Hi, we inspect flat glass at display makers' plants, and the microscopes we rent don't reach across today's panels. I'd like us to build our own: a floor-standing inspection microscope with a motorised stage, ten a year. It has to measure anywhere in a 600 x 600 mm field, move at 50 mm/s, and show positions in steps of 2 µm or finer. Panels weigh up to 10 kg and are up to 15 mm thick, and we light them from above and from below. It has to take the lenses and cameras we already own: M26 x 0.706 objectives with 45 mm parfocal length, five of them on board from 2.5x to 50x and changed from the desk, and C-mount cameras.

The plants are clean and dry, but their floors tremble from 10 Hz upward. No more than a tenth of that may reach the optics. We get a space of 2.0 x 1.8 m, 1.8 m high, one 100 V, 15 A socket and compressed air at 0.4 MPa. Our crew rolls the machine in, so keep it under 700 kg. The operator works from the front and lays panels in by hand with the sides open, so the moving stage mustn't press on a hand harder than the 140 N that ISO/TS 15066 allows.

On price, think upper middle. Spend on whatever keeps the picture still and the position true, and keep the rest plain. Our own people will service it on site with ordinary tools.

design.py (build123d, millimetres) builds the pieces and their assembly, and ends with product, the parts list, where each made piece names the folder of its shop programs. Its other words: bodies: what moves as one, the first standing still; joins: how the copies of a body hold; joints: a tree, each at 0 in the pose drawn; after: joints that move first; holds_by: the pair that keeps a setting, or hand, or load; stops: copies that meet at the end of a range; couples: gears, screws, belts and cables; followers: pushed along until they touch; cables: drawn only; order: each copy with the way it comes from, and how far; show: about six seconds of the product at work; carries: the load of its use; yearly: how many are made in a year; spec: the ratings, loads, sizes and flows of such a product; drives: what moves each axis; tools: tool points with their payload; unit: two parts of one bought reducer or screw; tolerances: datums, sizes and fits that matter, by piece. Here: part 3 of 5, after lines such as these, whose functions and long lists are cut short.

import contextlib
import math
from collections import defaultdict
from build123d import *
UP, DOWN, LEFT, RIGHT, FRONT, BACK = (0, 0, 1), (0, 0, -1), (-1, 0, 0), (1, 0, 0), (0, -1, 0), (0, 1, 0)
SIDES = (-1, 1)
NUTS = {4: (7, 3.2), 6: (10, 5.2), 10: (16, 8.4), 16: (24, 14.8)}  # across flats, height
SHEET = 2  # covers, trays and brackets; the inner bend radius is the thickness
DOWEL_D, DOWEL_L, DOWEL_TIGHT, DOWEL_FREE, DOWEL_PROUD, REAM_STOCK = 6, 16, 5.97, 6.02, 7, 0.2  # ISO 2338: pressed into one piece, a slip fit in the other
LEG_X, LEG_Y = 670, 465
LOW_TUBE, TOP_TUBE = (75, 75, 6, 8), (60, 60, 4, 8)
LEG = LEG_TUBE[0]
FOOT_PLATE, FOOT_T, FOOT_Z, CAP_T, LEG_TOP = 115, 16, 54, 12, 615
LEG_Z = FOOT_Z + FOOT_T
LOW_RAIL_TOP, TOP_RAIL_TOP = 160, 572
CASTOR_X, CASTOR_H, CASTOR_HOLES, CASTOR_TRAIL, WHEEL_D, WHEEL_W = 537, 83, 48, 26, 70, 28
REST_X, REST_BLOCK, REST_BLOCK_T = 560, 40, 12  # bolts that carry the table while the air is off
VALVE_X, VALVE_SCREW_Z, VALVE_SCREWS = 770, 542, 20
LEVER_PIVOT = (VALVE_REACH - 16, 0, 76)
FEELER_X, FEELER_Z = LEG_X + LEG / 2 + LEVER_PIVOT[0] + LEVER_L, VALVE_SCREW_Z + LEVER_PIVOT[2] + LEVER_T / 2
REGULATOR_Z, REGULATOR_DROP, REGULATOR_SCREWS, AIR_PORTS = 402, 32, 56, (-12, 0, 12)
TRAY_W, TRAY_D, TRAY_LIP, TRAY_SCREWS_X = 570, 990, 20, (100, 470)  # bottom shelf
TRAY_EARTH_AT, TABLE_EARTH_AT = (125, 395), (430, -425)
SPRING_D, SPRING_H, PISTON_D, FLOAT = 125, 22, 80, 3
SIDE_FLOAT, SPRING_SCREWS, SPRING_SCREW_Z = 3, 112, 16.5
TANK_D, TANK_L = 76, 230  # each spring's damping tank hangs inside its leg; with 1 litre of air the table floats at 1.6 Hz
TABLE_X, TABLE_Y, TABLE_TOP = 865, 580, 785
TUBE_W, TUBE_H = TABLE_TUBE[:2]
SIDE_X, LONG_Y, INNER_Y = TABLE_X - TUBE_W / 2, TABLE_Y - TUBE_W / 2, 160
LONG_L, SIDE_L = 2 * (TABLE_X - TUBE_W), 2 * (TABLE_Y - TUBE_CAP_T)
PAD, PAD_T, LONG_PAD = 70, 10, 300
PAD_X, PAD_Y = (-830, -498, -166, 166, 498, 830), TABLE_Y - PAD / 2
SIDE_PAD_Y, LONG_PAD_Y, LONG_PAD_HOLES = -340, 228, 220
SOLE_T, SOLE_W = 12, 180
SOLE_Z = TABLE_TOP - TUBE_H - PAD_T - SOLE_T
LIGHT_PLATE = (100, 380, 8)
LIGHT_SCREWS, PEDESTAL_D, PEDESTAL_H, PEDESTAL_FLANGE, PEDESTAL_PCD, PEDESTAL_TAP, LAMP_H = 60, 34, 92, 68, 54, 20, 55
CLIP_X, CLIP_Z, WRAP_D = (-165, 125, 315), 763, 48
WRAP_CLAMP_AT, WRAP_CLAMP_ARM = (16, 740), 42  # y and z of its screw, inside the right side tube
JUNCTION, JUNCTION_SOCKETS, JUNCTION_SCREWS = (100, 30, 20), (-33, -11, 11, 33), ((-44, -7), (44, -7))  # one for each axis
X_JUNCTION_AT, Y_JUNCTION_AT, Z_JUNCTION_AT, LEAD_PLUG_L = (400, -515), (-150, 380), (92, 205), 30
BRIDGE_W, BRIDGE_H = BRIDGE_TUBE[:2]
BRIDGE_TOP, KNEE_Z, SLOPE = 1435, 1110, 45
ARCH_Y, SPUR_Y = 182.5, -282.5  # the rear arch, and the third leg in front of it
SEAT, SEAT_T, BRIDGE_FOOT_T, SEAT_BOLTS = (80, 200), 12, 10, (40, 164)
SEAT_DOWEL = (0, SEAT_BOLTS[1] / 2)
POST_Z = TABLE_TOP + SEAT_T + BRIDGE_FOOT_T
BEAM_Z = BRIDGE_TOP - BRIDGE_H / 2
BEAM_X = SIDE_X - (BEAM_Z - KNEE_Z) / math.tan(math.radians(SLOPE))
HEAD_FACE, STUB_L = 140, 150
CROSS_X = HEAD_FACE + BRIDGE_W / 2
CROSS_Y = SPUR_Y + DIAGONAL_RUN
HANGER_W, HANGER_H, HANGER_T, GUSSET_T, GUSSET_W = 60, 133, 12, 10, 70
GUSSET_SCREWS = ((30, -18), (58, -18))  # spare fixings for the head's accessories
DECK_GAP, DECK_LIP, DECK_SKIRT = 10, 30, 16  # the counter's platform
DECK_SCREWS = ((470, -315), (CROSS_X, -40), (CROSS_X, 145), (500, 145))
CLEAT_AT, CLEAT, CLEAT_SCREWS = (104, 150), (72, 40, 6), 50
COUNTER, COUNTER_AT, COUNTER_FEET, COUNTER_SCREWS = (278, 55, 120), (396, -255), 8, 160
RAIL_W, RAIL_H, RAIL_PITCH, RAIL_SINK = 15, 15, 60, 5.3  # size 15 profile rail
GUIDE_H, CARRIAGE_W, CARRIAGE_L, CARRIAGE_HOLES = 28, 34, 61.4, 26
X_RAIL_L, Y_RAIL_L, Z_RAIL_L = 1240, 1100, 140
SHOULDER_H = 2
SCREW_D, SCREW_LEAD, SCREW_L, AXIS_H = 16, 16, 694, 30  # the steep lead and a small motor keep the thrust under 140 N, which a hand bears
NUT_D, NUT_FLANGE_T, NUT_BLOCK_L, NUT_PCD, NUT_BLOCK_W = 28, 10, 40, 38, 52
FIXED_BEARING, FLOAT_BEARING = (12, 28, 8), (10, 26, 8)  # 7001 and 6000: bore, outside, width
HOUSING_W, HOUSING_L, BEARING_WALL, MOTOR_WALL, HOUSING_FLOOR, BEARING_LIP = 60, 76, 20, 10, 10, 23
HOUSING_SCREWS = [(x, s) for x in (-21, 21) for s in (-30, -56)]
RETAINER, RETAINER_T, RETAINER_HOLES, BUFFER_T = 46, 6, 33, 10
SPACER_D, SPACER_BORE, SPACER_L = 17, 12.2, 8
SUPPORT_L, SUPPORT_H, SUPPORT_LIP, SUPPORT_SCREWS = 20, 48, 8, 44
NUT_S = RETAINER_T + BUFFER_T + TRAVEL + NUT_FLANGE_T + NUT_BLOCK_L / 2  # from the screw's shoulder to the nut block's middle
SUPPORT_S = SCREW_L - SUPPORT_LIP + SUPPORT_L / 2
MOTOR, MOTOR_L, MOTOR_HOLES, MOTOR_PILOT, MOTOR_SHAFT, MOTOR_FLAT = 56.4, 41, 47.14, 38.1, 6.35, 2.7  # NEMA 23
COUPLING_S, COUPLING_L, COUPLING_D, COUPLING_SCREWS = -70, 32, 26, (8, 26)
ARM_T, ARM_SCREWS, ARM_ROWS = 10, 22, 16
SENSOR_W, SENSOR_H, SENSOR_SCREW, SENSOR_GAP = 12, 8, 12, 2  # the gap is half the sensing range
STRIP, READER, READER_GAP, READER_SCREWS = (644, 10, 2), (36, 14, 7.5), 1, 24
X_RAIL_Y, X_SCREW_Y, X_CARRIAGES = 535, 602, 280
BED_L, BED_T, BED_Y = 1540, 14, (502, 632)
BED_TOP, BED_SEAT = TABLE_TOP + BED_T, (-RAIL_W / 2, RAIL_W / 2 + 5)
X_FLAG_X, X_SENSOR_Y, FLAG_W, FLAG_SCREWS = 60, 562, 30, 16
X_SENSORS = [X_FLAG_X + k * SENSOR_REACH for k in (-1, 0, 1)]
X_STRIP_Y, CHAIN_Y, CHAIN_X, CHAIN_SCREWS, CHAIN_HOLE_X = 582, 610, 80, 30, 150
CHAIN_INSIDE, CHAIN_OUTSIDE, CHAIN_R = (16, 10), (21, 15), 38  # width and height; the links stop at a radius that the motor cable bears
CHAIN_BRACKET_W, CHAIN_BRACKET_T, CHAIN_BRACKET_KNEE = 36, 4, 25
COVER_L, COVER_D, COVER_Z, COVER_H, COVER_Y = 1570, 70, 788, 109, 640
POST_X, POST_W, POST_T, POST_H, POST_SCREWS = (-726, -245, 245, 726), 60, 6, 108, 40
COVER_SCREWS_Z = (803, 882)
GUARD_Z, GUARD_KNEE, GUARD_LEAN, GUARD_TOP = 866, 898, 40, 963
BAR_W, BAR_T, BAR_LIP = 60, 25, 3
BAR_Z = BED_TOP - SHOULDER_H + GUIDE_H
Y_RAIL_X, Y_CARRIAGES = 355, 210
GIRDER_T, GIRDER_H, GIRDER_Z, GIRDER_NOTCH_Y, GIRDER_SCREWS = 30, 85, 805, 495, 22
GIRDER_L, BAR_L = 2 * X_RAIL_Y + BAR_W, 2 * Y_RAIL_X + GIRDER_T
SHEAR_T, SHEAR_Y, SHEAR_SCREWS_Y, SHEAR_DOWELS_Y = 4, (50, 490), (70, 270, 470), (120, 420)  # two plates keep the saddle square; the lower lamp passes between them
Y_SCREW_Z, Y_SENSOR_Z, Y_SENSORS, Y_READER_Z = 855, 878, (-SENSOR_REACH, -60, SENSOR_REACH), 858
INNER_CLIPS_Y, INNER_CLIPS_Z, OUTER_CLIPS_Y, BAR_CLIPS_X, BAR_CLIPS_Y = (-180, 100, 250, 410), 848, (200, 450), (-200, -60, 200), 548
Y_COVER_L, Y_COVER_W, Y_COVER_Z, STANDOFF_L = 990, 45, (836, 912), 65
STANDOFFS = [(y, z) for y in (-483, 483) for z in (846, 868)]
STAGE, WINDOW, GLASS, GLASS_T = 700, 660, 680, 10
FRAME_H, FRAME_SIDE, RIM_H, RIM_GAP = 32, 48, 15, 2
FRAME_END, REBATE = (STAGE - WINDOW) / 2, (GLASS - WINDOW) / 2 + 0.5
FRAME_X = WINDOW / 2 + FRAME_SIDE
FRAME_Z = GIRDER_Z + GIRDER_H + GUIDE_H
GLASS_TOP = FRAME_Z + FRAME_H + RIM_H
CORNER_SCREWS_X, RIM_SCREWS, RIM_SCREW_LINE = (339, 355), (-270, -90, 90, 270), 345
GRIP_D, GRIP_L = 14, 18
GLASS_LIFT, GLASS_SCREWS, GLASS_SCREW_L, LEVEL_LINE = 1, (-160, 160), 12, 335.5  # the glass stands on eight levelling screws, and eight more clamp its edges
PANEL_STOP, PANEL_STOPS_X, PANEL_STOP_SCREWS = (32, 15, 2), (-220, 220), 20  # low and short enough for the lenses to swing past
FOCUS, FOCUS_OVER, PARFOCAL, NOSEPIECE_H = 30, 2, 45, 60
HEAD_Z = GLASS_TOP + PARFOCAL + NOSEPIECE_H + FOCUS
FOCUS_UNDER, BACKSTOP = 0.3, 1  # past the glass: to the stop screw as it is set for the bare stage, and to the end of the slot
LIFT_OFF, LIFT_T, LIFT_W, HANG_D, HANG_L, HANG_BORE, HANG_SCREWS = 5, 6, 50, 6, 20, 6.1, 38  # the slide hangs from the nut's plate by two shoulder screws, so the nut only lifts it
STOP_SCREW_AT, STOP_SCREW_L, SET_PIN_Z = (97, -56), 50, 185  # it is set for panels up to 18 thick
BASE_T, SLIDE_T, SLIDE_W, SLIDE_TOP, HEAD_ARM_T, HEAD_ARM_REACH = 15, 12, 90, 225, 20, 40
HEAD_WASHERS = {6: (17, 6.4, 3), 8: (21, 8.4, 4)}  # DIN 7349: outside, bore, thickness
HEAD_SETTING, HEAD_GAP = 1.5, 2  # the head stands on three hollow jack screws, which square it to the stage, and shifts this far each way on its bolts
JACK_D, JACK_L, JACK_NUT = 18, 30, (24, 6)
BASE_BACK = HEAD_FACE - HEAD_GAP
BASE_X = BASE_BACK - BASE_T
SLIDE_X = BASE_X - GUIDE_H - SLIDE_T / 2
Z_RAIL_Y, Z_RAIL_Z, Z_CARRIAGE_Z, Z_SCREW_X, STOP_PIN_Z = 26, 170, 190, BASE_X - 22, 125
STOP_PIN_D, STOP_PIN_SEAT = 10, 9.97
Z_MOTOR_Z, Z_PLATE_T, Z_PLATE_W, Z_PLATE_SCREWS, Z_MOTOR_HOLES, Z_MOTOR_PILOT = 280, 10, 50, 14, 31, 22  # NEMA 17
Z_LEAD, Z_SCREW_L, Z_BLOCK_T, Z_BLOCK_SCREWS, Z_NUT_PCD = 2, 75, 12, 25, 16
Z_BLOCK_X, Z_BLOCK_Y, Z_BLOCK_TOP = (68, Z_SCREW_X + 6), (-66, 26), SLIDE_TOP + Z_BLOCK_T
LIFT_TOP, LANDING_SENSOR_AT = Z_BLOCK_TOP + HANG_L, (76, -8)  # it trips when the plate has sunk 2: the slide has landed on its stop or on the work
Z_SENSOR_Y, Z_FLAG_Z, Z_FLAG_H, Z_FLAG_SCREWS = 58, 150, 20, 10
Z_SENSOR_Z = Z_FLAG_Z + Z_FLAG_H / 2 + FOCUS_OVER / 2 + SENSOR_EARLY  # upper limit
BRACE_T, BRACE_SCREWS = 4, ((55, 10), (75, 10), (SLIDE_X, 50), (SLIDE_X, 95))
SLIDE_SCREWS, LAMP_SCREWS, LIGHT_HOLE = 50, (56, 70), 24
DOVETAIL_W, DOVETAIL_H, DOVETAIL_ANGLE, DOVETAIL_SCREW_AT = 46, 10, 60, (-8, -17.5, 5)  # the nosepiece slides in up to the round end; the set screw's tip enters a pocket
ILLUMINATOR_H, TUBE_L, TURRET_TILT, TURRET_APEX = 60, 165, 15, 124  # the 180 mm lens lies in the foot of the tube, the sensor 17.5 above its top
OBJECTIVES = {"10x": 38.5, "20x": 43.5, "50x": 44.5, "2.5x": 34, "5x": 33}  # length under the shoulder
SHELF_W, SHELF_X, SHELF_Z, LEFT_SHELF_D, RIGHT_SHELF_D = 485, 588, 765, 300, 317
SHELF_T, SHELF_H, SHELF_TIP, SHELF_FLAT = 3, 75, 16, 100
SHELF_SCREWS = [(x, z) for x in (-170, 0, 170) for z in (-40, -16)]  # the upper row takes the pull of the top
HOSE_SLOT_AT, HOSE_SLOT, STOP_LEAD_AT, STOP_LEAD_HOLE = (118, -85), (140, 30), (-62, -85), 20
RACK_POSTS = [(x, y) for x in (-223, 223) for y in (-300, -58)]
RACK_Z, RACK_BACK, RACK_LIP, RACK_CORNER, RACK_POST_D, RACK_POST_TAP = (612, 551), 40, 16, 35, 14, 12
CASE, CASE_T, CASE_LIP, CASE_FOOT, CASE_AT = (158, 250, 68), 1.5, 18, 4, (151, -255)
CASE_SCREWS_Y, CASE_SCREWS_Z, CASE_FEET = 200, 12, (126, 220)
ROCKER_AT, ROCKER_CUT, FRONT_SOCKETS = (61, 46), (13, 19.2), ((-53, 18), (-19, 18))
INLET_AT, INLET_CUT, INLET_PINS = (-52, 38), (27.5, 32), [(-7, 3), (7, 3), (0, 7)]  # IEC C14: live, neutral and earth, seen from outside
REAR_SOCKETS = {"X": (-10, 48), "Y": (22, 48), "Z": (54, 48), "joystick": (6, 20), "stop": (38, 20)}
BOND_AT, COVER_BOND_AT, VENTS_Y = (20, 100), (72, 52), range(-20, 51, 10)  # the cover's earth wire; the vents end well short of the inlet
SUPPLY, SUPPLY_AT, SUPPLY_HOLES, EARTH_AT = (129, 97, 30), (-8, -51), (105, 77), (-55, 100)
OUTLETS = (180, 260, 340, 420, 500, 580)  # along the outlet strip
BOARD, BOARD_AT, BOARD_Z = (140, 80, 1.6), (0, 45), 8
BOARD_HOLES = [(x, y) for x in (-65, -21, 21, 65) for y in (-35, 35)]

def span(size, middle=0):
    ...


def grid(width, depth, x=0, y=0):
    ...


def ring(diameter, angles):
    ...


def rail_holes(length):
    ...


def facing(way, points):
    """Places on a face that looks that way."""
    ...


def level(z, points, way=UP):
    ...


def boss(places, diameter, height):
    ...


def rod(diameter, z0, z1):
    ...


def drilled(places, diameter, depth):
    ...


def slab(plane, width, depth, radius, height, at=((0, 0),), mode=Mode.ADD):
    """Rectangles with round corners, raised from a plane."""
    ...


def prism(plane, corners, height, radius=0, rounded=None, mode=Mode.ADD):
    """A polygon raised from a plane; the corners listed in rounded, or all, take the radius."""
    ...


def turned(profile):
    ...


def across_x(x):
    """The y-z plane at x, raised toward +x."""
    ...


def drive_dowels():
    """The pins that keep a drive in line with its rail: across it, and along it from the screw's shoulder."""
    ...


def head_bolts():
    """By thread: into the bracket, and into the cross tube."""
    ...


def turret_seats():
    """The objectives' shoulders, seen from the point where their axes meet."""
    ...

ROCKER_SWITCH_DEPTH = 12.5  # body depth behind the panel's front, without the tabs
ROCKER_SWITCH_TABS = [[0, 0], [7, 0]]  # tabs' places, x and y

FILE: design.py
RING_TERMINAL_HOLE = 4.3  # hole in the ring
RING_TERMINAL_B = 8  # ring's outer diameter
RING_TERMINAL_T = 0.75  # ring thickness
RING_TERMINAL_F = 7  # from the stud's axis to the sleeve
RING_TERMINAL_H = 10  # sleeve length
RING_TERMINAL_BARREL = 3.3  # barrel's outer diameter; its bore is BARREL - 2 T
RING_TERMINAL_BARRELL = 4.8  # barrel length
RING_TERMINAL_SLEEVE = 4.3  # sleeve diameter before crimping


def make_ring_terminal_terminal():
    with BuildPart() as terminal:
        with BuildSketch():
            Circle(RING_TERMINAL_B / 2)
            with Locations((RING_TERMINAL_F / 2 - 0.1, 0)):
                Rectangle(RING_TERMINAL_F - 0.2, 0.85 * RING_TERMINAL_BARREL)  # the neck, which runs into the barrel
            Circle(RING_TERMINAL_HOLE / 2, mode=Mode.SUBTRACT)
        extrude(amount=RING_TERMINAL_T)
        with BuildSketch(Plane.YZ.offset(RING_TERMINAL_F - 0.8)):
            with Locations((0, RING_TERMINAL_BARREL / 2)):
                Circle(RING_TERMINAL_BARREL / 2)
                Circle(RING_TERMINAL_BARREL / 2 - RING_TERMINAL_T, mode=Mode.SUBTRACT)
        extrude(amount=RING_TERMINAL_BARRELL)
    return terminal.part


def make_ring_terminal_sleeve():
    with BuildPart() as sleeve:
        with BuildSketch(Plane.YZ.offset(RING_TERMINAL_F)):
            with Locations((0, RING_TERMINAL_BARREL / 2)):
                Circle(RING_TERMINAL_SLEEVE / 2)
                Circle(RING_TERMINAL_BARREL / 2 + 0.03, mode=Mode.SUBTRACT)
        extrude(amount=RING_TERMINAL_H)
        fillet(sleeve.edges().filter_by(GeomType.CIRCLE).group_by(Axis.X)[-1].sort_by(SortBy.RADIUS)[-1], 0.2)
    return sleeve.part


SPRING_WASHER_OD = 7.6  # outer diameter, greatest
SPRING_WASHER_S = 0.9  # thickness, pressed flat
SPRING_WASHER_B = 1.5  # width of the section


def make_spring_washer_washer():
    with BuildPart() as washer:
        Cylinder(SPRING_WASHER_OD / 2, SPRING_WASHER_S, align=(Align.CENTER, Align.CENTER, Align.MIN))
        Cylinder(SPRING_WASHER_OD / 2 - SPRING_WASHER_B, 3 * SPRING_WASHER_S, mode=Mode.SUBTRACT)
        with Locations(Location((SPRING_WASHER_OD / 2, 0, SPRING_WASHER_S / 2), (30, 0, 0))):  # the slanting split
            Box(SPRING_WASHER_OD / 2, 0.12 * SPRING_WASHER_B + 0.1, 4 * SPRING_WASHER_S, mode=Mode.SUBTRACT)
    return washer.part


def make_mains_inlet():  # IEC C14
    width, height = INLET_CUT
    with BuildPart() as part:
        slab(Plane.XY, width + 3.5, height + 3.5, 1, 3)
        slab(Plane.XY.offset(-24), width - 0.3, height - 0.3, 1.2, 24)
        for s in SIDES:  # barbs
            prism(across_x(-3), [(s * (height - 1) / 2, -CASE_T - 0.05), (s * (height + 1) / 2, -CASE_T - 0.05), (s * (height - 1) / 2, -CASE_T - 7)], 6)
        prism(Plane.XY.offset(-13.5), [(-12.3, -3.3), (12.3, -3.3), (12.3, 8.3), (7.3, 13.3), (-7.3, 13.3), (-12.3, 8.3)], 16.5, mode=Mode.SUBTRACT)
        slab(Plane.XY.offset(-13.5), 2, 4, 0.3, 15, at=INLET_PINS)
        slab(Plane.XY.offset(-32), 0.8, 6.3, 0.2, 8, at=INLET_PINS)
        slab(Plane.XY.offset(3), 23, 7, 1, 1, at=[(0, -10)])  # fuse drawer
    return part.part


def make_inlet_connector():  # IEC C13
    with BuildPart() as part:
        prism(Plane.XY.offset(-13.5), [(-11.5, -2.7), (11.5, -2.7), (11.5, 8), (6.8, 12.7), (-6.8, 12.7), (-11.5, 8)], 18)
        slab(Plane.XY.offset(4.5), 28, 20, 4, 28, at=[(0, 5)])
        boss([Pos(0, 5, 32.5)], 11, 15)
        slab(Plane.XY.offset(-13.5), 1.97, 4.2, 0.2, 16, at=INLET_PINS, mode=Mode.SUBTRACT)
    return part.part


def make_socket(size):
    with BuildPart() as part:
        rod(size + 3, 0, 2)
        rod(size, -9, 8)
        rod(size - 5, -14, -9)  # solder cups
        drilled([Pos(0, 0, 8)], size - 3, 7)
    return part.part


def make_plug(size):
    r = size / 2
    with BuildPart() as part:
        turned([(r, 0), (r + 1.5, 0), (r + 1.5, 10), (r - 0.5, 11), (r - 0.5, 26), (r - 2.5, 32), (0, 32), (0, 5.5), (r, 5.5)])
    return part.part


def make_tab_sleeve(tab, length):
    with BuildPart() as part:
        slab(Plane.XY.offset(-2 * length), 4, tab + 2.5, 1, 2 * length)
        slab(Plane.XY.offset(-length), 0.77, tab + 0.1, 0.1, length, mode=Mode.SUBTRACT)
        drilled([Pos(0, 0, -length)], 2.1, length)  # the wire is crimped in here
    return part.part


def make_rubber_foot():
    with BuildPart() as part:
        rod(12, -CASE_FOOT, 0)
    return part.part


# ================================================================== where each piece stands, in the order of assembly
PLACES, BODIES, JOINS, ORDER = defaultdict(list), defaultdict(list), [], []
# Screws on the saddle, the stage, the head and the couplings go in with thread locker.
FASTENERS = {"Cap screw": "ISO4762", "Button screw": "ISO7380", "Countersunk screw": "ISO10642", "Hex bolt": "ISO4017", "Set screw": "ISO4026", "Stud": "ROD"}
STANDARD, open_steps, open_body = {}, [ORDER], ["stand"]


def copies(name, piece):
    return [place * piece for place in PLACES[name]]


def new(name, places, body=None):
    """Copies of a piece at these places; gives their names."""
    names = []
    for place in places if isinstance(places, list) else [places]:
        PLACES[name].append(place)
        names.append(f"{name}-{len(PLACES[name])}")
    BODIES[body or open_body[-1]] += names
    return names


def step(names, way=None, travel=60, **more):
    open_steps[-1].append({"put": names, **({"from": [round(v, 4) for v in way], "travel": travel} if way else {}), **more})
    return names


def put(name, places, way=None, travel=60, body=None, **more):
    return step(new(name, places, body), way, travel, **more)


def way_of(place, local=UP):
    return tuple((place * Pos(local)).position - place.position)


def screws(kind, size, length, places, frame=Pos(), body=None, path=None):
    name = f"{kind} M{size}x{length}"
    STANDARD[name] = {"bought": f"{FASTENERS[kind]} M{size}x{length}", **({"finish": "zinc steel"} if kind in ("Button screw", "Hex bolt") or size == 10 else {})}
    places = [frame * place for place in places]
    return put(name, places, body=body, path=path) if path else put(name, places, way_of(places[0]), length + 2, body)


def join(these, those, how):
    JOINS.extend([a, b, how] for a in these for b in those)


def frame_at(origin, x, z):
    return Location(Plane(origin, x_dir=x, z_dir=z))


@contextlib.contextmanager
def group(name, way=None, travel=200, body=None):
    """What is built aside, and then brought in as one."""
    open_steps.append([])
    open_body.append(body or open_body[-1])
    yield
    open_body.pop()
    steps = open_steps.pop()
    open_steps[-1].append({"group": name, "steps": steps})
    step([f"@{name}"], way, travel)


def lay_rails(axis, length, places, carriages, body):
    for place in places:
        put(f"{axis} rail", place, way_of(place), 30)
        screws("Cap screw", 4, 16, level(RAIL_H - RAIL_SINK, [(x, 0) for x in rail_holes(length)]), place)
        for x in carriages:
            put(f"{axis} carriage", place * Pos(x, 0, 0), way_of(place, (math.copysign(1, x), 0, 0)), length / 2 - abs(x) + CARRIAGE_L, body)


def fit_sensors(places):
    for place in places:
        put("Sensor", place, way_of(place), 20)
        screws("Cap screw", 3, 10, [Pos(SENSOR_SCREW, 0, SENSOR_H - 3.2)], place)


def fit_dowels(places, holder):
    join(put("Dowel", places, way_of(places[0]), DOWEL_L + 2), [holder], "press")


def fit_junction(place, sensors):
    """The leads of one axis plug in here, and one cable goes on to the controller."""
    length, width, height = JUNCTION
    put("Junction box", place, way_of(place), 30)
    screws("Cap screw", 4, 25, level(height, JUNCTION_SCREWS), place)
    sockets = [place * socket for socket in facing(BACK, [(x, width / 2 + 2, height / 2) for x in JUNCTION_SOCKETS])]
    put("Sensor plug", sockets[:sensors], way_of(place, BACK), 8)
    for spare in sockets[sensors:-1]:
        put("Socket cap", spare, way_of(place, BACK), 8)
    put("Motor plug", sockets[-1], way_of(place, BACK), 8)
    put("Plug", place * frame_at((length / 2 + 2.5, 0, height / 2), BACK, RIGHT), way_of(place, RIGHT), 8)


def fit_earth_stud(place, t, angles):
    """A stud of its own on a bare spot of the metal, with a lug for each wire between two nuts."""
    out, z = way_of(place), NUT_H[4]
    screws("Button screw", 4, 12 if t <= SHEET else 25, level(-t, [(0, 0)], DOWN), place)
    put("Nut M4", place, out, 15)
    for angle in angles:
        lug = place * Pos(0, 0, z) * Rot(0, 0, angle)
        step(new("Earth lug", lug) + new("Earth lug sleeve", lug), out, 15)
        z += RING_TERMINAL_T
    put("Lock washer", place * Pos(0, 0, z), out, 15)
    put("Nut M4", place * Pos(0, 0, z + SPRING_WASHER_S), out, 15)


def build_drive(axis, frame, mover, seat):
    """Motor, coupling, ball screw and bearings, built on the bench and set on their seat."""
    ahead, behind, top = way_of(frame), way_of(frame, DOWN), way_of(frame, BACK)
    at = lambda s: frame * Pos(0, 0, s)
    rotor, flange, width = f"{axis.lower()} screw", NUT_S - NUT_BLOCK_L / 2, FIXED_BEARING[2]
    fit_dowels([frame * place for place in facing(BACK, [(x, DOWEL_PROUD - DOWEL_L - AXIS_H, s) for x, s in drive_dowels()])], seat)
    with group(f"{axis} drive", top, 100):
        put("Drive housing", frame)
        for k in (2, 1):
            step(new("Fixed bearing outer ring", at(-k * width)) + new("Fixed bearing inner ring", at(-k * width), rotor), ahead, 30)
        retainer = put("Bearing retainer", frame, ahead, 20)
        screws("Cap screw", 4, 16, level(RETAINER_T, grid(RETAINER_HOLES, RETAINER_HOLES)), frame)
        join(put("Buffer ring", at(RETAINER_T), ahead, 20), retainer, "glue")
        screw = new("Ball screw", frame, rotor)
        step(screw + new("Ball nut", at(flange), mover), ahead, 80)
        put("Bearing spacer", at(-2 * width - SPACER_L), behind, 70, rotor)
        put("Bearing nut", at(-2 * width - SPACER_L - 8), behind, 70, rotor)
        put("Coupling", at(COUPLING_S), behind, 50, rotor)
        step(new("Stage motor", at(-HOUSING_L)) + new("Motor shaft", at(-HOUSING_L), rotor), behind, 40)
        screws("Cap screw", 4, 12, level(-HOUSING_L - 5, grid(MOTOR_HOLES, MOTOR_HOLES), DOWN), frame)
        screws("Set screw", 4, 8, facing(BACK, [(0, flat + 8, COUPLING_S + z) for flat, z in zip((MOTOR_FLAT, 4.5), COUPLING_SCREWS)]), frame, rotor)
        put(f"{axis} nut block", at(NUT_S), ahead, SCREW_L - flange + 20, mover)
        screws("Cap screw", 5, 20, level(flange - NUT_FLANGE_T, ring(NUT_PCD, range(45, 360, 90)), DOWN), frame, mover)
        buffer = put("Buffer ring", at(SCREW_L - SUPPORT_LIP - BUFFER_T), ahead, 40)
        join(buffer, put("End support", at(SUPPORT_S), ahead, 40), "glue")
        step(new("Floating bearing outer ring", at(SCREW_L)) + new("Floating bearing inner ring", at(SCREW_L), rotor), ahead, 30)
        join(put("Circlip", at(SCREW_L + FLOAT_BEARING[2] + 0.05), ahead, 10, rotor), screw, "snap")
    screws("Cap screw", 5, 20, facing(BACK, [(x, HOUSING_FLOOR - AXIS_H, s) for x, s in HOUSING_SCREWS]), frame)
    screws("Cap screw", 5, 60, facing(BACK, [(x, SUPPORT_H - AXIS_H, SUPPORT_S) for x in span(SUPPORT_SCREWS)]), frame)


HALF_TURN, QUARTER = Rot(0, 0, 180), Rot(0, 0, 90)
CORNERS = grid(2 * LEG_X, 2 * LEG_Y)  # front left, rear left, front right, rear right
SPRINGS = [Pos(x, y, LEG_TOP) * Rot(0, 0, math.copysign(135 if y > 0 else 45, x)) for x, y in CORNERS]
SHELF_TOP = LOW_RAIL_TOP + SHEET

# ---- stand: MIG-welded in a jig
with group("stand frame"):
    legs = []
    for name, (x, y) in zip(("Regulator leg", "Valve leg", "Valve leg", "Plain leg"), CORNERS):
        legs += new(name, frame_at((x, y, LEG_Z), UP, (math.copysign(1, x), 0, 0)))
    step(legs)
    for one, (x, y), spring in zip(legs, CORNERS, SPRINGS):
        join(put("Foot plate", Pos(x, y, FOOT_Z), DOWN, 30) + put("Leg cap", spring * Pos(0, 0, -CAP_T) * Rot(0, 0, -45), UP, 30), [one], "weld")
    for name, z in (("Lower", LOW_RAIL_TOP - LOW_TUBE[1] / 2), ("Upper", TOP_RAIL_TOP - TOP_TUBE[1] / 2)):
        for k, s in enumerate(SIDES):
            join(put(f"{name} long rail", Pos(0, s * LEG_Y, z), (0, s, 0), 120), legs[k::2], "weld")
            join(put(f"{name} short rail", Pos(s * LEG_X, 0, z) * QUARTER, (s, 0, 0), 120), legs[2 * k:2 * k + 2], "weld")
    for k, s in enumerate(SIDES):
        join(put("Rest block", level(TOP_RAIL_TOP, [(x, s * LEG_Y) for x in span(2 * REST_X)]), UP, 20), [f"Upper long rail-{k + 1}"], "weld")
NUT_H = {size: sizes[1] for size, sizes in NUTS.items()}
for k, (x, y) in enumerate(CORNERS):
    with group(f"foot {k + 1}", DOWN, 60):
        put("Levelling foot", Pos(x, y, 0))
        put("Nut M16", Pos(x, y, FOOT_Z - NUT_H[16]), UP, 70)
    castor = Pos(math.copysign(CASTOR_X, x), y, LOW_RAIL_TOP - LOW_TUBE[1]) * Rot(0, 0, -90 * (k == 1))
    step(new("Castor fork", castor) + new("Castor wheel", castor * Pos(-CASTOR_TRAIL, 0, WHEEL_D / 2 - CASTOR_H) * Rot(90, 0, 0)), DOWN, 20)
    screws("Button screw", 6, 10, level(-3, grid(CASTOR_HOLES, CASTOR_HOLES), DOWN), castor)
    step(new("Air spring", SPRINGS[k]) + new("Air diaphragm", SPRINGS[k] * Pos(0, 0, SPRING_H - 5)) + new("Air piston", SPRINGS[k], "table"), UP, TANK_L + 10)
    screws("Cap screw", 5, 25, level(SPRING_SCREW_Z, ring(SPRING_SCREWS, (0, 180))), SPRINGS[k])
    with group(f"rest bolt {k + 1}", UP, 40):
        screws("Hex bolt", 10, 70, [Pos(math.copysign(REST_X, x), y, SOLE_Z - FLOAT - 6.4)])
        put("Nut M10", Pos(math.copysign(REST_X, x), y, TOP_RAIL_TOP + REST_BLOCK_T), DOWN, 40)
REGULATOR = Pos(-LEG_X, LEG / 2 - LEG_Y, REGULATOR_Z)
put("Filter regulator", REGULATOR, BACK, 30)
screws("Cap screw", 5, 10, facing(BACK, [(x, 3, -REGULATOR_DROP) for x in span(REGULATOR_SCREWS)]), REGULATOR, path=[[0, 120, 0], [-200, 0, 0]])
UNION = Pos(-310, 15 - LEG_Y, TOP_RAIL_TOP)
join(put("Hose union", UNION, UP, 20), ["Upper long rail-1"], "glue")
TEE = Pos(-440, LEG_Y - 15, TOP_RAIL_TOP)
join(put("Hose tee", TEE, UP, 20), ["Upper long rail-2"], "glue")
join(put("Cable clip", Pos(470, TOP_TUBE[0] / 2 - LEG_Y, 545) * HALF_TURN * Rot(0, 90, 0), BACK, 30), ["Upper long rail-1"], "glue")
join(put("Cable clip", Pos(LEG_X - LEG / 2, -LEG_Y, 246) * Rot(0, 0, -90), LEFT, 30), legs[2:3], "glue")
join(put("Cable clip", Pos(-LEG_X - 20, LEG_Y - LEG / 2, 260) * Rot(0, 90, 0), FRONT, 30), legs[1:2], "glue")
bottom_shelf = put("Bottom shelf", Pos(0, 0, SHELF_TOP), path=[[0, 0, 40], [0, -1100, 0]])
screws("Button screw", 5, 10, level(SHELF_TOP, [(x, s * LEG_Y) for x in TRAY_SCREWS_X for s in SIDES]))
fit_earth_stud(Pos(*TRAY_EARTH_AT, SHELF_TOP), SHEET, (180, -70))

# ---- stage controller
CONTROLLER = Pos(*CASE_AT, SHELF_TOP + CASE_FOOT)
on_front = lambda x, z: CONTROLLER * frame_at((x, -CASE[1] / 2, z), RIGHT, FRONT)
on_rear = lambda x, z: CONTROLLER * frame_at((x, CASE[1] / 2, z), LEFT, BACK)
SOCKET_NAMES = {"X": ("Rear socket", "Plug"), "Y": ("Rear socket", "Plug"), "Z": ("Focus socket", "Focus plug"), "joystick": ("Joystick socket", "Joystick plug"), "stop": ("Stop socket", "Stop plug")}
with group("controller", UP, 100):
    case = put("Case base", CONTROLLER)
    join(put("Board standoff", [CONTROLLER * Pos(BOARD_AT) * hole for hole in level(0, BOARD_HOLES)], DOWN, 15), case, "press")
    for s in SIDES:
        nuts = facing((-s, 0, 0), [(s * (CASE[0] / 2 - 2 * CASE_T), y, CASE_SCREWS_Z) for y in span(CASE_SCREWS_Y)])
        join(put("Clinch nut", [CONTROLLER * nut for nut in nuts], (-s, 0, 0), 10), case, "press")
    case_feet = put("Rubber foot", [CONTROLLER * p for p in level(0, grid(*CASE_FEET))], DOWN, 10)
    join(case_feet, case, "glue")
    put("Power supply", CONTROLLER * Pos(*SUPPLY_AT, CASE_T), UP, 80)
    screws("Button screw", 3, 3, level(0, grid(*SUPPLY_HOLES, *SUPPLY_AT), DOWN), CONTROLLER)
    fit_earth_stud(CONTROLLER * Pos(*EARTH_AT, CASE_T), CASE_T, (25, -20))
    fit_earth_stud(CONTROLLER * Pos(*BOND_AT, CASE_T), CASE_T, [180])
    put("Driver board", CONTROLLER * Pos(*BOARD_AT, BOARD_Z), UP, 80)
    screws("Button screw", 3, 6, level(BOARD_Z + BOARD[2], BOARD_HOLES), CONTROLLER * Pos(BOARD_AT))
    switch = new("Mains switch", on_front(*ROCKER_AT) * QUARTER)
    step(switch + new("Mains rocker", on_front(*ROCKER_AT) * QUARTER), FRONT, 30)
    join(switch + put("Mains inlet", on_rear(*INLET_AT), BACK, 40), case, "snap")
    join(put("Switch tab sleeve", [PLACES["Mains switch"][0] * Pos(x, y, -ROCKER_SWITCH_DEPTH) for x, y in ROCKER_SWITCH_TABS], BACK, 10), switch, "press")
    join(put("Inlet tab sleeve", [on_rear(*INLET_AT) * Pos(x, y, -24) for x, y in INLET_PINS], FRONT, 10), ["Mains inlet-1"], "press")
    put("Front socket", [on_front(*p) for p in FRONT_SOCKETS], FRONT, 20)
    put("Front socket nut", [on_front(*p) * Pos(0, 0, -CASE_T - 2.5) for p in FRONT_SOCKETS], BACK, 13)
    for name, (socket, _) in SOCKET_NAMES.items():
        put(socket, on_rear(*REAR_SOCKETS[name]), BACK, 20)
        put(f"{socket} nut", on_rear(*REAR_SOCKETS[name]) * Pos(0, 0, -CASE_T - 2.5), FRONT, 13)
    with group("case cover", UP, 80):
        put("Case cover", CONTROLLER)
        fit_earth_stud(CONTROLLER * frame_at((CASE_T - CASE[0] / 2, *COVER_BOND_AT), DOWN, RIGHT), CASE_T, [0])
    for s in SIDES:
        screws("Button screw", 3, 5, facing((s, 0, 0), [(s * CASE[0] / 2, y, CASE_SCREWS_Z) for y in span(CASE_SCREWS_Y)]), CONTROLLER)
    for name, (_, plug) in SOCKET_NAMES.items():
        put(plug, on_rear(*REAR_SOCKETS[name]) * Pos(0, 0, 2.5), BACK, 15)
join(case_feet, bottom_shelf, "rests")
OUTLET_STRIP, ADAPTER = Pos(32, -255, SHELF_TOP), Pos(272, -437, SHELF_TOP)
outlet_strip = put("Outlet strip", OUTLET_STRIP, UP)
join(outlet_strip + put("Mains adapter", ADAPTER, UP), bottom_shelf, "rests")
MAINS_PLUGS = [OUTLET_STRIP * Pos(29, y, 12) for y in OUTLETS]
join(put("Mains plug", MAINS_PLUGS, RIGHT, 25), outlet_strip, "press")  # spring contacts grip the blades of these plugs and the pins of the inlet
WALL_PLUG = Pos(518, -415, SHELF_TOP + 11) * QUARTER
join(put("Mains plug", WALL_PLUG, UP), bottom_shelf, "rests")
join(put("Inlet connector", on_rear(*INLET_AT), BACK, 25), ["Mains inlet-1"], "press")

# ---- floating table: MIG-welded all round each tube's end, the seams and the beds' sawn ends dressed, and stress relieved; then both rail beds and the three bridge seats are milled in one clamping
open_body.append("table")
TUBE_Z, PAD_Z, PAD_LINE = TABLE_TOP - TUBE_H / 2, SOLE_Z + SOLE_T, TABLE_X - PAD / 2
POSTS = [(-1, ARCH_Y), (1, ARCH_Y), (1, SPUR_Y)]
FEET = [Pos(0, y, 0) * Rot(0, 0, 180 * (s < 0)) * Pos(SIDE_X, 0, 0) for s, y in POSTS]
BEDS = [turn * Pos(0, -X_RAIL_Y, TABLE_TOP) for turn in (Pos(), HALF_TURN)]
with group("table frame", UP, 100):
    side_tubes = put("Side tube", [Pos(s * SIDE_X, 0, TUBE_Z) * Rot(0, 0, s * 90) for s in SIDES])
    join(put("Inner tube", [Pos(0, s * INNER_Y, TUBE_Z) for s in SIDES], UP, 150), side_tubes, "weld")
    long_tubes = put("Front tube", Pos(0, -LONG_Y, TUBE_Z), UP, 150) + put("Rear tube", HALF_TURN * Pos(0, -LONG_Y, TUBE_Z), UP, 150)
    join(long_tubes, side_tubes, "weld")
    for s, side_tube, long_one in zip(SIDES, side_tubes, long_tubes):
        for end in SIDES:
            join(put("Tube cap", frame_at((s * SIDE_X, end * SIDE_L / 2, TUBE_Z), RIGHT, (0, end, 0)), (0, end, 0), 20), [side_tube], "weld")
        join(put("Pad", [Pos(x, s * PAD_Y, PAD_Z) for x in PAD_X[1:-1]], DOWN, 20), [long_one], "weld")
        join(put("Pad", [Pos(s * PAD_LINE, y, PAD_Z) for y in (-PAD_Y, SIDE_PAD_Y, PAD_Y)], DOWN, 20) + put("Long pad", Pos(s * PAD_LINE, LONG_PAD_Y, PAD_Z), DOWN, 20), [side_tube], "weld")
    for (s, _), foot in zip(POSTS, FEET):
        join(put("Bridge seat", foot * Pos(0, 0, TABLE_TOP), UP, 20), [side_tubes[s > 0]], "weld")
    for name, place, long_one in zip(("Front bed", "Rear bed"), BEDS, long_tubes):
        join(put(name, place, UP, 20), [long_one], "weld")
    put("Long sole", [turn * Pos(0, TABLE_Y - SOLE_W / 2, SOLE_Z) for turn in (Pos(), HALF_TURN)], DOWN, 20)
    put("Short sole", [Pos(s * PAD_LINE, 0, SOLE_Z) for s in SIDES], DOWN, 20)
    screws("Hex bolt", 8, 20, level(SOLE_Z, [(x, s * PAD_Y) for s in SIDES for x in PAD_X] + [(s * PAD_LINE, y) for s in SIDES for y in (SIDE_PAD_Y, *span(LONG_PAD_HOLES, LONG_PAD_Y))], DOWN))
screws("Cap screw", 10, 25, level(PAD_Z, CORNERS))
fit_earth_stud(Pos(*TABLE_EARTH_AT, PAD_Z), SOLE_T, [90])
for k, (x, y) in enumerate(CORNERS[:3], 1):
    valve, feeler = Pos(x, y, VALVE_SCREW_Z) * Rot(0, 0, 180 * (x < 0)) * Pos(LEG / 2, 0, 0), Pos(math.copysign(FEELER_X, x), y, SOLE_Z)
    with group(f"feeler {k}", DOWN, 20):
        put("Valve feeler", feeler)
        put("Nut M6", feeler * Pos(0, 0, -NUT_H[6]), UP, 20)
    step(new("Levelling valve", valve, "stand") + new("Valve lever", valve * Pos(LEVER_PIVOT), f"valve lever {k}"), DOWN, 30)
    screws("Cap screw", 5, 10, facing(RIGHT, [(3, y, 0) for y in span(VALVE_SCREWS)]), valve, "stand")
join(put("Cable clip", [Pos(x, -TABLE_Y, CLIP_Z) for x in CLIP_X], FRONT, 30), long_tubes[:1], "glue")
WRAP_CLAMP = frame_at((TABLE_X - TUBE_W, *WRAP_CLAMP_AT), BACK, LEFT)
put("Wrap clamp", WRAP_CLAMP, LEFT, 20)
screws("Button screw", 6, 10, [Pos(0, 0, 3)], WRAP_CLAMP)
fit_junction(frame_at((*X_JUNCTION_AT, SOLE_Z), RIGHT, DOWN), 3)

# ---- transmitted light
LIGHT_Z = TABLE_TOP + LIGHT_PLATE[2]
put("Light plate", Pos(0, 0, TABLE_TOP), UP)
screws("Button screw", 6, 16, level(LIGHT_Z, grid(LIGHT_SCREWS, 2 * INNER_Y)))
put("Light pedestal", Pos(0, 0, LIGHT_Z), UP)
screws("Cap screw", 5, 16, level(LIGHT_Z + LIGHT_PLATE[2], ring(PEDESTAL_PCD, range(90, 360, 120))))
put("Lower lamp", Pos(0, 0, LIGHT_Z + PEDESTAL_H), UP)

# ---- X axis
join(put("Cable clip", Pos(488, -596, TABLE_TOP) * Rot(90, 0, 0), DOWN, 20), ["Front bed-1"], "glue")
lay_rails("X", X_RAIL_L, [place * Pos(0, 0, BED_T - SHOULDER_H) for place in BEDS], span(2 * X_CARRIAGES), "saddle")
fit_sensors([Pos(x, -X_SENSOR_Y, BED_TOP) for x in X_SENSORS])
join(put("Scale strip", Pos(0, X_STRIP_Y, BED_TOP), UP), ["Rear bed-1"], "glue")
CHAIN_ENDS = [Pos(CHAIN_X, CHAIN_Y, z) for z in (BED_TOP, BED_TOP + 2 * CHAIN_R)]
put("Chain end", CHAIN_ENDS[0], UP)
screws("Cap screw", 4, 12, level(3, [(0, y) for y in span(CHAIN_SCREWS)]), CHAIN_ENDS[0])

# ---- saddle, with the Y guides and drive
X_DRIVE = frame_at((NUT_S, -X_SCREW_Y, BED_TOP + AXIS_H), FRONT, LEFT)
Y_DRIVE = frame_at((BAR_L / 2 + AXIS_H, NUT_S, Y_SCREW_Z), DOWN, FRONT)
GIRDERS = [Pos(s * Y_RAIL_X, 0, GIRDER_Z) * Rot(0, 0, s * 90) for s in SIDES]
FRAME_MID, BAR_TOP = FRAME_Z + FRAME_H / 2, BAR_Z + BAR_T
X_READER_Z, Y_READER_X = BED_TOP + STRIP[2] + READER_GAP + READER[2], -FRAME_X - STRIP[2] - READER_GAP - READER[2]
with group("saddle", UP, 150, "saddle"):
    girders = put("Left girder", GIRDERS[0])
    fit_sensors([frame_at((GIRDER_T - BAR_L / 2, y, Y_SENSOR_Z), BACK, RIGHT) for y in Y_SENSORS])
    girders = girders + put("Right girder", GIRDERS[1], RIGHT)
    for one, x in zip(girders, span(2 * Y_RAIL_X)):
        fit_dowels(level(BAR_TOP + DOWEL_L - DOWEL_PROUD, [(x, s * X_RAIL_Y) for s in SIDES], DOWN), one)
    put("Saddle front bar", Pos(0, -X_RAIL_Y, BAR_Z), DOWN)
    put("Saddle rear bar", Pos(0, X_RAIL_Y, BAR_Z), DOWN)
    screws("Cap screw", 6, 40, level(BAR_Z, [p for s in SIDES for p in grid(2 * Y_RAIL_X, GIRDER_SCREWS, 0, s * X_RAIL_Y)], DOWN))
    put("Shear plate", [turn * Pos(0, 0, GIRDER_Z - SHEAR_T) for turn in (Pos(), HALF_TURN)], DOWN, 20)
    screws("Button screw", 5, 16, level(GIRDER_Z - SHEAR_T, [p for y in SHEAR_SCREWS_Y for p in grid(2 * Y_RAIL_X, 2 * y)], DOWN))
    for one, x in zip(girders, span(2 * Y_RAIL_X)):  # these pins go in last, into holes reamed through plate and girder together
        fit_dowels(level(GIRDER_Z + DOWEL_L - SHEAR_T, [(x, s * y) for s in SIDES for y in SHEAR_DOWELS_Y], DOWN), one)
    fit_junction(Pos(*Y_JUNCTION_AT, GIRDER_Z), 3)
    join(put("Cable clip", [Pos(GIRDER_T - BAR_L / 2, y, INNER_CLIPS_Z) * QUARTER for y in INNER_CLIPS_Y], RIGHT, 20), girders[:1], "glue")
    join(put("Cable clip", [Pos(-BAR_L / 2, y, Y_READER_Z) * Rot(0, 0, -90) for y in OUTER_CLIPS_Y], LEFT, 20), girders[:1], "glue")
    join(put("Cable clip", [Pos(x, BAR_CLIPS_Y, BAR_TOP) * Rot(-90, 0, 0) for x in BAR_CLIPS_X], UP, 20), ["Saddle rear bar-1"], "glue")
    join(put("Cable clip", Pos(0, Y_JUNCTION_AT[1], GIRDER_Z) * Rot(-90, 0, 0), UP, 20), ["Shear plate-1"], "glue")
    put("X flag", Pos(X_FLAG_X, -X_RAIL_Y, BAR_Z), DOWN, 30)
    screws("Button screw", 4, 10, level(BAR_Z - SHEET, [(x, -X_RAIL_Y - 8) for x in span(FLAG_SCREWS, X_FLAG_X)], DOWN))
    put("X reader bracket", Pos(0, X_RAIL_Y + BAR_W / 2, BAR_Z), BACK, 30)
    put("Scale reader", frame_at((0, X_STRIP_Y, X_READER_Z), RIGHT, DOWN), DOWN, 20)
    screws("Button screw", 4, 10, facing(BACK, [(x, X_RAIL_Y + BAR_W / 2 + SHEET, BAR_Z + BAR_T / 2) for x in span(FLAG_SCREWS)]))
    screws("Button screw", 3, 6, level(X_READER_Z + SHEET, [(x, X_STRIP_Y) for x in span(READER_SCREWS)]))
    put("Chain bracket", Pos(CHAIN_X, X_RAIL_Y, BAR_TOP), UP, 20)
    screws("Cap screw", 4, 12, level(BAR_TOP + CHAIN_BRACKET_T, [(x, X_RAIL_Y) for x in span(FLAG_SCREWS, CHAIN_X)]))
    put("Chain end", CHAIN_ENDS[1], UP, 30)
    screws("Button screw", 4, 8, level(3, [(0, y) for y in span(CHAIN_SCREWS)]), CHAIN_ENDS[1])
    lay_rails("Y", Y_RAIL_L, [place * Pos(0, 0, GIRDER_H) for place in GIRDERS], span(2 * Y_CARRIAGES), "stage")
screws("Cap screw", 4, 25, level(BAR_TOP - 5, [p for x, y in grid(2 * X_CARRIAGES, 2 * X_RAIL_Y) for p in grid(CARRIAGE_HOLES, CARRIAGE_HOLES, x, y)]), body="saddle")
build_drive("X", X_DRIVE, "saddle", "Front bed-1")
screws("Cap screw", 5, 20, level(BAR_TOP + ARM_T, grid(ARM_SCREWS, ARM_SCREWS, 0, -X_RAIL_Y)), body="saddle")

# ---- stage
STAGE_SIDES = [Rot(0, 0, 90 * k) * Pos(0, -WINDOW / 2, FRAME_Z) for k in range(4)]  # front, right, rear, left
with group("stage", UP, 100, "stage"):
    step(new("Stage right bar", STAGE_SIDES[1]) + new("Stage left bar", STAGE_SIDES[3]))
    for place in STAGE_SIDES[::2]:
        put("Stage end bar", place, way_of(place, FRONT), 30)
        screws("Cap screw", 5, 30, facing(FRONT, [(s * x, 6 - FRAME_END, FRAME_H / 2) for s in SIDES for x in CORNER_SCREWS_X]), place)
    for s in SIDES:
        grips = facing((s, 0, 0), [(s * FRAME_X, y, FRAME_MID) for y in span(STAGE - FRAME_END)])
        put("Stage grip", grips, (s, 0, 0), 20)
        screws("Button screw", 5, 25, [grip * Pos(0, 0, GRIP_L) for grip in grips])
    put("Y flag", Pos(-WINDOW / 2, 0, FRAME_MID), RIGHT, 20)
    screws("Button screw", 4, 10, facing(RIGHT, [(SHEET - WINDOW / 2, y, FRAME_MID) for y in span(FLAG_SCREWS)]))
    join(put("Scale strip", frame_at((-FRAME_X, 0, FRAME_MID), BACK, LEFT), LEFT, 20), ["Stage left bar-1"], "glue")
screws("Cap screw", 4, 30, level(FRAME_Z + FRAME_H - 7, [p for x, y in grid(2 * Y_RAIL_X, 2 * Y_CARRIAGES) for p in grid(CARRIAGE_HOLES, CARRIAGE_HOLES, x, y)]), body="stage")
open_body.append("saddle")
build_drive("Y", Y_DRIVE, "stage", "Right girder-1")
screws("Cap screw", 5, 20, facing(RIGHT, [(FRAME_X + ARM_T, y, z) for y, z in grid(ARM_SCREWS, ARM_ROWS, 0, FRAME_MID)]), body="stage")
put("Cover standoff", facing(RIGHT, [(BAR_L / 2, y, z) for y, z in STANDOFFS]), RIGHT, 20)
put("Y cover", Pos(BAR_L / 2 + STANDOFF_L, 0, Y_COVER_Z[0]), RIGHT)
screws("Button screw", 4, 10, facing(RIGHT, [(BAR_L / 2 + STANDOFF_L + SHEET, y, z) for y, z in STANDOFFS]))
with group("Y reader", LEFT, 40):
    put("Y reader bracket", Pos(-BAR_L / 2, 0, Y_READER_Z))
    put("Scale reader", frame_at((Y_READER_X, 0, FRAME_MID), BACK, RIGHT), RIGHT, 20)
    screws("Button screw", 3, 6, facing(LEFT, [(Y_READER_X - SHEET, y, FRAME_MID) for y in span(READER_SCREWS)]))
screws("Button screw", 4, 10, facing(LEFT, [(-BAR_L / 2 - SHEET, y, Y_READER_Z) for y in span(FLAG_SCREWS)]))
open_body.pop()
open_body.append("stage")
GLASS_Z = FRAME_H + RIM_H - GLASS_T
for place in STAGE_SIDES:
    put("Stage rim", place * Pos(0, 0, FRAME_H), UP, 30)
    screws("Cap screw", 3, 20, level(FRAME_H + RIM_H - 3.5, [(x, WINDOW / 2 - RIM_SCREW_LINE) for x in RIM_SCREWS]), place)
    put("Glass screw", [place * p for p in level(GLASS_Z - GLASS_SCREW_L, [(x, WINDOW / 2 - LEVEL_LINE) for x in GLASS_SCREWS], DOWN)], UP, 20)
put("Stage glass", Pos(0, 0, GLASS_TOP - GLASS_T), UP, 30)
for place in STAGE_SIDES:
    put("Glass clamp screw", [place * p for p in facing(FRONT, [(x, -FRAME_END, GLASS_Z + GLASS_T / 2) for x in GLASS_SCREWS])], way_of(place, FRONT), 12)
for side, x in ((2, PANEL_STOPS_X[0]), (2, PANEL_STOPS_X[1]), (3, PANEL_STOPS_X[1])):  # two at the rear and one at the left
    stop = STAGE_SIDES[side] * Pos(x, 0, FRAME_H + RIM_H)
    put("Panel stop", stop, UP, 10)
    screws("Button screw", 3, 8, level(PANEL_STOP[2], [(u, WINDOW / 2 - RIM_SCREW_LINE) for u in span(PANEL_STOP_SCREWS)]), stop)
open_body.pop()

# ---- bridge: MIG-welded, the posts' long sides bevelled and the seams dressed flush; stress relieved, then the feet are faced, and feet and bracket drilled
for k, foot in enumerate(FEET, 1):
    fit_dowels([foot * Pos(*SEAT_DOWEL, TABLE_TOP + SEAT_T + DOWEL_PROUD - DOWEL_L)], f"Bridge seat-{k}")
with group("bridge", UP, 100):
    shoulders = []
    for s, y in POSTS:
        turn = Pos(0, y, 0) * Rot(0, 0, 180 * (s < 0))
        foot = put("Bridge foot", turn * Pos(SIDE_X, 0, POST_Z - BRIDGE_FOOT_T), DOWN)
        post = put("Bridge post", turn * frame_at((SIDE_X, 0, POST_Z), UP, LEFT), UP)
        shoulders += put("Bridge shoulder", turn * Pos(SIDE_X, 0, KNEE_Z) * Rot(0, SLOPE - 180, 0), UP)
        join(foot + shoulders[-1:], post, "weld")
    beam = put("Bridge beam", frame_at((BEAM_X, ARCH_Y, BEAM_Z), LEFT, DOWN), UP, 100)
    stub = put("Bridge stub", frame_at((BEAM_X, SPUR_Y, BEAM_Z), LEFT, DOWN), UP, 100)
    cross = put("Bridge cross tube", frame_at((CROSS_X, CROSS_Y, BEAM_Z), BACK, DOWN), UP, 100)
    diagonal = put("Bridge diagonal", Pos(BEAM_X - STUB_L, SPUR_Y, BEAM_Z) * Rot(0, 0, -SLOPE) * Rot(0, 180, 0), UP, 100)
    hanger = put("Head bracket", Pos(HEAD_FACE, ARCH_Y, BRIDGE_TOP - BRIDGE_H), DOWN)
    gusset = put("Bracket gusset", Pos(HEAD_FACE + HANGER_T, ARCH_Y + HANGER_W / 2, BRIDGE_TOP - BRIDGE_H), DOWN)
    join(shoulders[:2] + cross + hanger + gusset, beam, "weld")
    join(shoulders[2:] + diagonal, stub, "weld")
    join(diagonal, cross, "weld")
    join(gusset, hanger, "weld")
screws("Cap screw", 10, 20, level(POST_Z, [p for s, y in POSTS for p in grid(*SEAT_BOLTS, s * SIDE_X, y)]))
screws("Button screw", 6, 10, facing(FRONT, [(x, -GUSSET_T, z) for x, z in GUSSET_SCREWS]), PLACES["Bracket gusset"][0])
for carrier, x, z in (("Bridge post-2", 810, 900), ("Bridge post-2", 810, 1030), ("Bridge shoulder-2", 662, 1272)):
    join(put("Tie base", Pos(x, ARCH_Y - BRIDGE_W / 2, z), FRONT, 20), [carrier], "glue")

# ---- focus unit and optics
HEAD = Pos(0, 0, HEAD_Z)
TURRET = HEAD * Pos(0, 0, TURRET_APEX - NOSEPIECE_H) * Rot(TURRET_TILT, 0, 0)
SLIDE_FACE, LIFTER = SLIDE_X - SLIDE_T / 2, HEAD * Pos(Z_SCREW_X, 0, LIFT_TOP)
STOP_SCREW_TIP = SET_PIN_Z + STOP_PIN_D / 2 + FOCUS + FOCUS_UNDER
JACKS = {size: [HEAD * place for place in facing(LEFT, [(HEAD_FACE, y, z) for y, z in points])] for size, points in head_bolts().items()}
with group("focus unit", LEFT, 60):
    base = put("Focus base", HEAD)
    lay_rails("Z", Z_RAIL_L, [HEAD * frame_at((BASE_X, s * Z_RAIL_Y, Z_RAIL_Z), UP, LEFT) for s in SIDES], [Z_CARRIAGE_Z - Z_RAIL_Z], "head")
    fit_sensors([HEAD * frame_at((BASE_X, Z_SENSOR_Y, Z_SENSOR_Z), DOWN, LEFT)])
    put("Jack screw", JACKS[8] + JACKS[6], LEFT, 30)
    put("Jack nut", [jack * Pos(0, 0, HEAD_GAP + BASE_T) for jack in JACKS[8] + JACKS[6]], LEFT, 20)
    join(put("Stop pin", [HEAD * frame_at((BASE_BACK, y, z), UP, LEFT) for y, z in ((0, STOP_PIN_Z), (STOP_SCREW_AT[1], SET_PIN_Z))], LEFT, 20), base, "press")
    put("Focus slide", HEAD, LEFT, 30, "head")
    screws("Cap screw", 4, 16, facing(LEFT, [(SLIDE_FACE, y, z) for s in SIDES for y, z in grid(CARRIAGE_HOLES, CARRIAGE_HOLES, s * Z_RAIL_Y, Z_CARRIAGE_Z)]), HEAD, "head")
    put("Z flag", HEAD, BACK, 30, "head")
    screws("Button screw", 3, 8, facing(BACK, [(SLIDE_X, SLIDE_W / 2 + SHEET, z) for z in span(Z_FLAG_SCREWS, Z_FLAG_Z)]), HEAD, "head")
    fit_junction(HEAD * frame_at((BASE_X, *Z_JUNCTION_AT), UP, LEFT), 2)
    put("Focus nut block", HEAD, UP, 30, "head")
    screws("Cap screw", 4, 20, level(Z_BLOCK_TOP, [(SLIDE_X, y) for y in span(Z_BLOCK_SCREWS)]), HEAD, "head")
    open_body.append("head")
    fit_sensors([HEAD * Pos(*LANDING_SENSOR_AT, Z_BLOCK_TOP) * QUARTER])
    with group("stop screw", UP, 30):
        put("Stop screw", HEAD * Pos(*STOP_SCREW_AT, STOP_SCREW_TIP + STOP_SCREW_L))
        put("Stop screw nut", HEAD * Pos(*STOP_SCREW_AT, Z_BLOCK_TOP), DOWN, 30)
    hangers = [LIFTER * Pos(0, y, 0) for y in span(HANG_SCREWS)]
    put("Lift sleeve", [hanger * Pos(0, 0, -HANG_L) for hanger in hangers], UP, 20)
    with group("lifter", UP, 30, "lifter"):
        put("Lift plate", LIFTER * Pos(0, 0, -LIFT_T))
        put("Focus nut", LIFTER * Rot(0, 0, 45), UP, 30)
        screws("Cap screw", 3, 10, level(3.5, ring(Z_NUT_PCD, range(45, 360, 90))), LIFTER)
    put("Shoulder screw", hangers, UP, 35)
    open_body.pop()
    with group("focus motor", UP, 90):
        motor = HEAD * frame_at((Z_SCREW_X, 0, Z_MOTOR_Z), RIGHT, DOWN)
        put("Focus motor plate", HEAD)
        step(new("Focus motor", motor) + new("Focus screw", motor, "z screw"), UP, 90)
        screws("Cap screw", 3, 14, level(Z_PLATE_T, grid(Z_MOTOR_HOLES, Z_MOTOR_HOLES)), motor)
    screws("Countersunk screw", 4, 20, facing(RIGHT, [(BASE_BACK, y, Z_MOTOR_Z - Z_PLATE_T / 2) for y in span(Z_PLATE_SCREWS)]), HEAD)
    open_body.append("head")
    put("Head arm", HEAD, DOWN, 30)
    screws("Cap screw", 5, 35, level(0, [(SLIDE_X, y) for y in span(SLIDE_SCREWS)], DOWN), HEAD)
    for s in SIDES:
        put("Head brace", HEAD * Pos(0, s * SLIDE_W / 2 + BRACE_T * (s > 0), 0), (0, s, 0), 20)
        screws("Button screw", 4, 12, facing((0, s, 0), [(x, s * (SLIDE_W / 2 + BRACE_T), z) for x, z in BRACE_SCREWS]), HEAD)
    ILLUMINATOR = HEAD * Pos(0, 0, HEAD_ARM_T)
    step(new("Illuminator", ILLUMINATOR) + new("Lamp house", ILLUMINATOR), UP, 30)
    screws("Cap screw", 4, 25, level(5, grid(*LAMP_SCREWS), DOWN), HEAD)
    step(new("Nosepiece housing", HEAD) + new("Nosepiece turret", TURRET, "turret"), LEFT, 70)
    screws("Set screw", 5, 25, facing(FRONT, [Vector(DOVETAIL_SCREW_AT) - Vector(0, 25, 0)]), HEAD)
    for power, seat in zip(OBJECTIVES, turret_seats()):
        put(f"Objective {power}", TURRET * seat, way_of(TURRET * seat, DOWN), 10, "turret")
    open_body.pop()
for size, jacks in JACKS.items():
    washers = [jack * Pos(0, 0, JACK_L) for jack in jacks]
    put(f"Washer M{size}", washers, LEFT, 20)
    screws("Cap screw", size, {6: 40, 8: 45}[size], [washer * Pos(0, 0, HEAD_WASHERS[size][2]) for washer in washers])
put("Camera tube", ILLUMINATOR * Pos(0, 0, ILLUMINATOR_H), UP, 20, "head")
put("Camera", ILLUMINATOR * Pos(0, 0, ILLUMINATOR_H + TUBE_L), UP, 20, "head")

# ---- counter
DECK_Z = BRIDGE_TOP + DECK_GAP
CLEAT_POINTS = [(x, CLEAT_AT[1]) for x in span(CLEAT_SCREWS, CLEAT_AT[0])]
COUNTER_FACE = Pos(COUNTER_AT[0], COUNTER_AT[1] - COUNTER[1] / 2, DECK_Z + SHEET)
put("Deck spacer", level(BRIDGE_TOP, [*DECK_SCREWS, *CLEAT_POINTS]), UP, 20)
with group("counter", UP):
    put("Counter deck", Pos(0, 0, DECK_Z))
    step(new("Counter", COUNTER_FACE) + new("Counter key", [COUNTER_FACE * Pos(19 * i - 7, 0, 103 - 15 * j) for i in range(6) for j in range(5)]), UP)
    screws("Button screw", 4, 10, level(DECK_Z, [(x, COUNTER_AT[1]) for x in span(COUNTER_SCREWS, COUNTER_AT[0])], DOWN))
screws("Button screw", 5, 20, level(DECK_Z + SHEET, DECK_SCREWS))
join(put("Cable clip", Pos(465, 35, DECK_Z + SHEET) * Rot(-90, 0, 0), UP, 20), ["Counter deck-1"], "glue")
put("Cable cleat", Pos(*CLEAT_AT, DECK_Z), UP, 20)
screws("Cap screw", 5, 25, level(DECK_Z + CLEAT[2], CLEAT_POINTS))

# ---- covers and guards
for turn in (Pos(), HALF_TURN):
    out, post_face = way_of(turn, FRONT), -BED_Y[1] - POST_T
    put("Cover post", [turn * Pos(x, -BED_Y[1], TABLE_TOP) for x in POST_X], out, 20)
    screws("Countersunk screw", 4, 16, facing(FRONT, [(x, post_face, TABLE_TOP + BED_T / 2) for post in POST_X for x in span(POST_SCREWS, post)]), turn)
    put("Beam cover", turn * Pos(0, -COVER_Y, COVER_Z), out, 90)
    put("Guard", turn * Pos(0, -COVER_Y, GUARD_Z), out, 20)
    screws("Button screw", 4, 8, facing(FRONT, [(x, -COVER_Y, COVER_SCREWS_Z[0]) for x in POST_X]), turn)
    screws("Button screw", 4, 10, facing(FRONT, [(x, -COVER_Y - SHEET, COVER_SCREWS_Z[1]) for x in POST_X]), turn)

# ---- shelves, rack and what stands on them
LEFT_SHELF, RIGHT_SHELF = (Pos(s * SHELF_X, -TABLE_Y, SHELF_Z) for s in SIDES)
for name, place in (("Left shelf", LEFT_SHELF), ("Right shelf", RIGHT_SHELF)):
    put(name, place, FRONT, 100)
    screws("Button screw", 6, 12, facing(FRONT, [(x, -SHELF_T, z) for x, z in SHELF_SCREWS]), place)
join(put("Slot grommet", RIGHT_SHELF * Pos(0, HOSE_SLOT_AT[1]), UP, 15), ["Right shelf-1"], "snap")
RACK = Pos(SHELF_X, -TABLE_Y, 0)
with group("rack", DOWN, 40):
    put("Long post", [RACK * p for p in level(RACK_Z[0], RACK_POSTS)])
    screws("Stud", 6, 20, level(RACK_Z[0] - SHEET - 9, RACK_POSTS, DOWN), RACK)
    rack_plate = put("Rack plate", RACK * Pos(0, 0, RACK_Z[0]), DOWN, 30)
    put("Short post", [RACK * p for p in level(RACK_Z[1], RACK_POSTS)], DOWN, 30)
    put("Rack plate", RACK * Pos(0, 0, RACK_Z[1]), DOWN, 30)
    screws("Button screw", 6, 12, level(RACK_Z[1] - SHEET, RACK_POSTS, DOWN), RACK)
screws("Button screw", 6, 12, level(SHELF_Z, RACK_POSTS), RACK)
RACK_CLIP = Pos(605, -642, RACK_Z[0])
join(put("Cable clip", RACK_CLIP * Rot(-90, 0, 0), BACK, 40), rack_plate, "glue")
KEYPAD, LAMP_SUPPLY, NOSE_BOX, DIMMER = Pos(421, -873, RACK_Z[0]), Pos(520, -879, RACK_Z[0]), Pos(630, -890, RACK_Z[0]), Pos(751, -884, RACK_Z[0])
MONITOR_AT, JOYSTICK, MOUSE, STOP_BOX = Pos(666, -829, SHELF_Z), Pos(428, -884, SHELF_Z), Pos(516, -835, SHELF_Z), Pos(-570, -757, SHELF_Z)
on_box = lambda box, x, z: box * frame_at((x, 0, z), RIGHT, FRONT)
keypad = new("Keypad", KEYPAD)
lamp_supply, nose_box = new("Lamp supply", LAMP_SUPPLY), new("Nosepiece controller", NOSE_BOX)
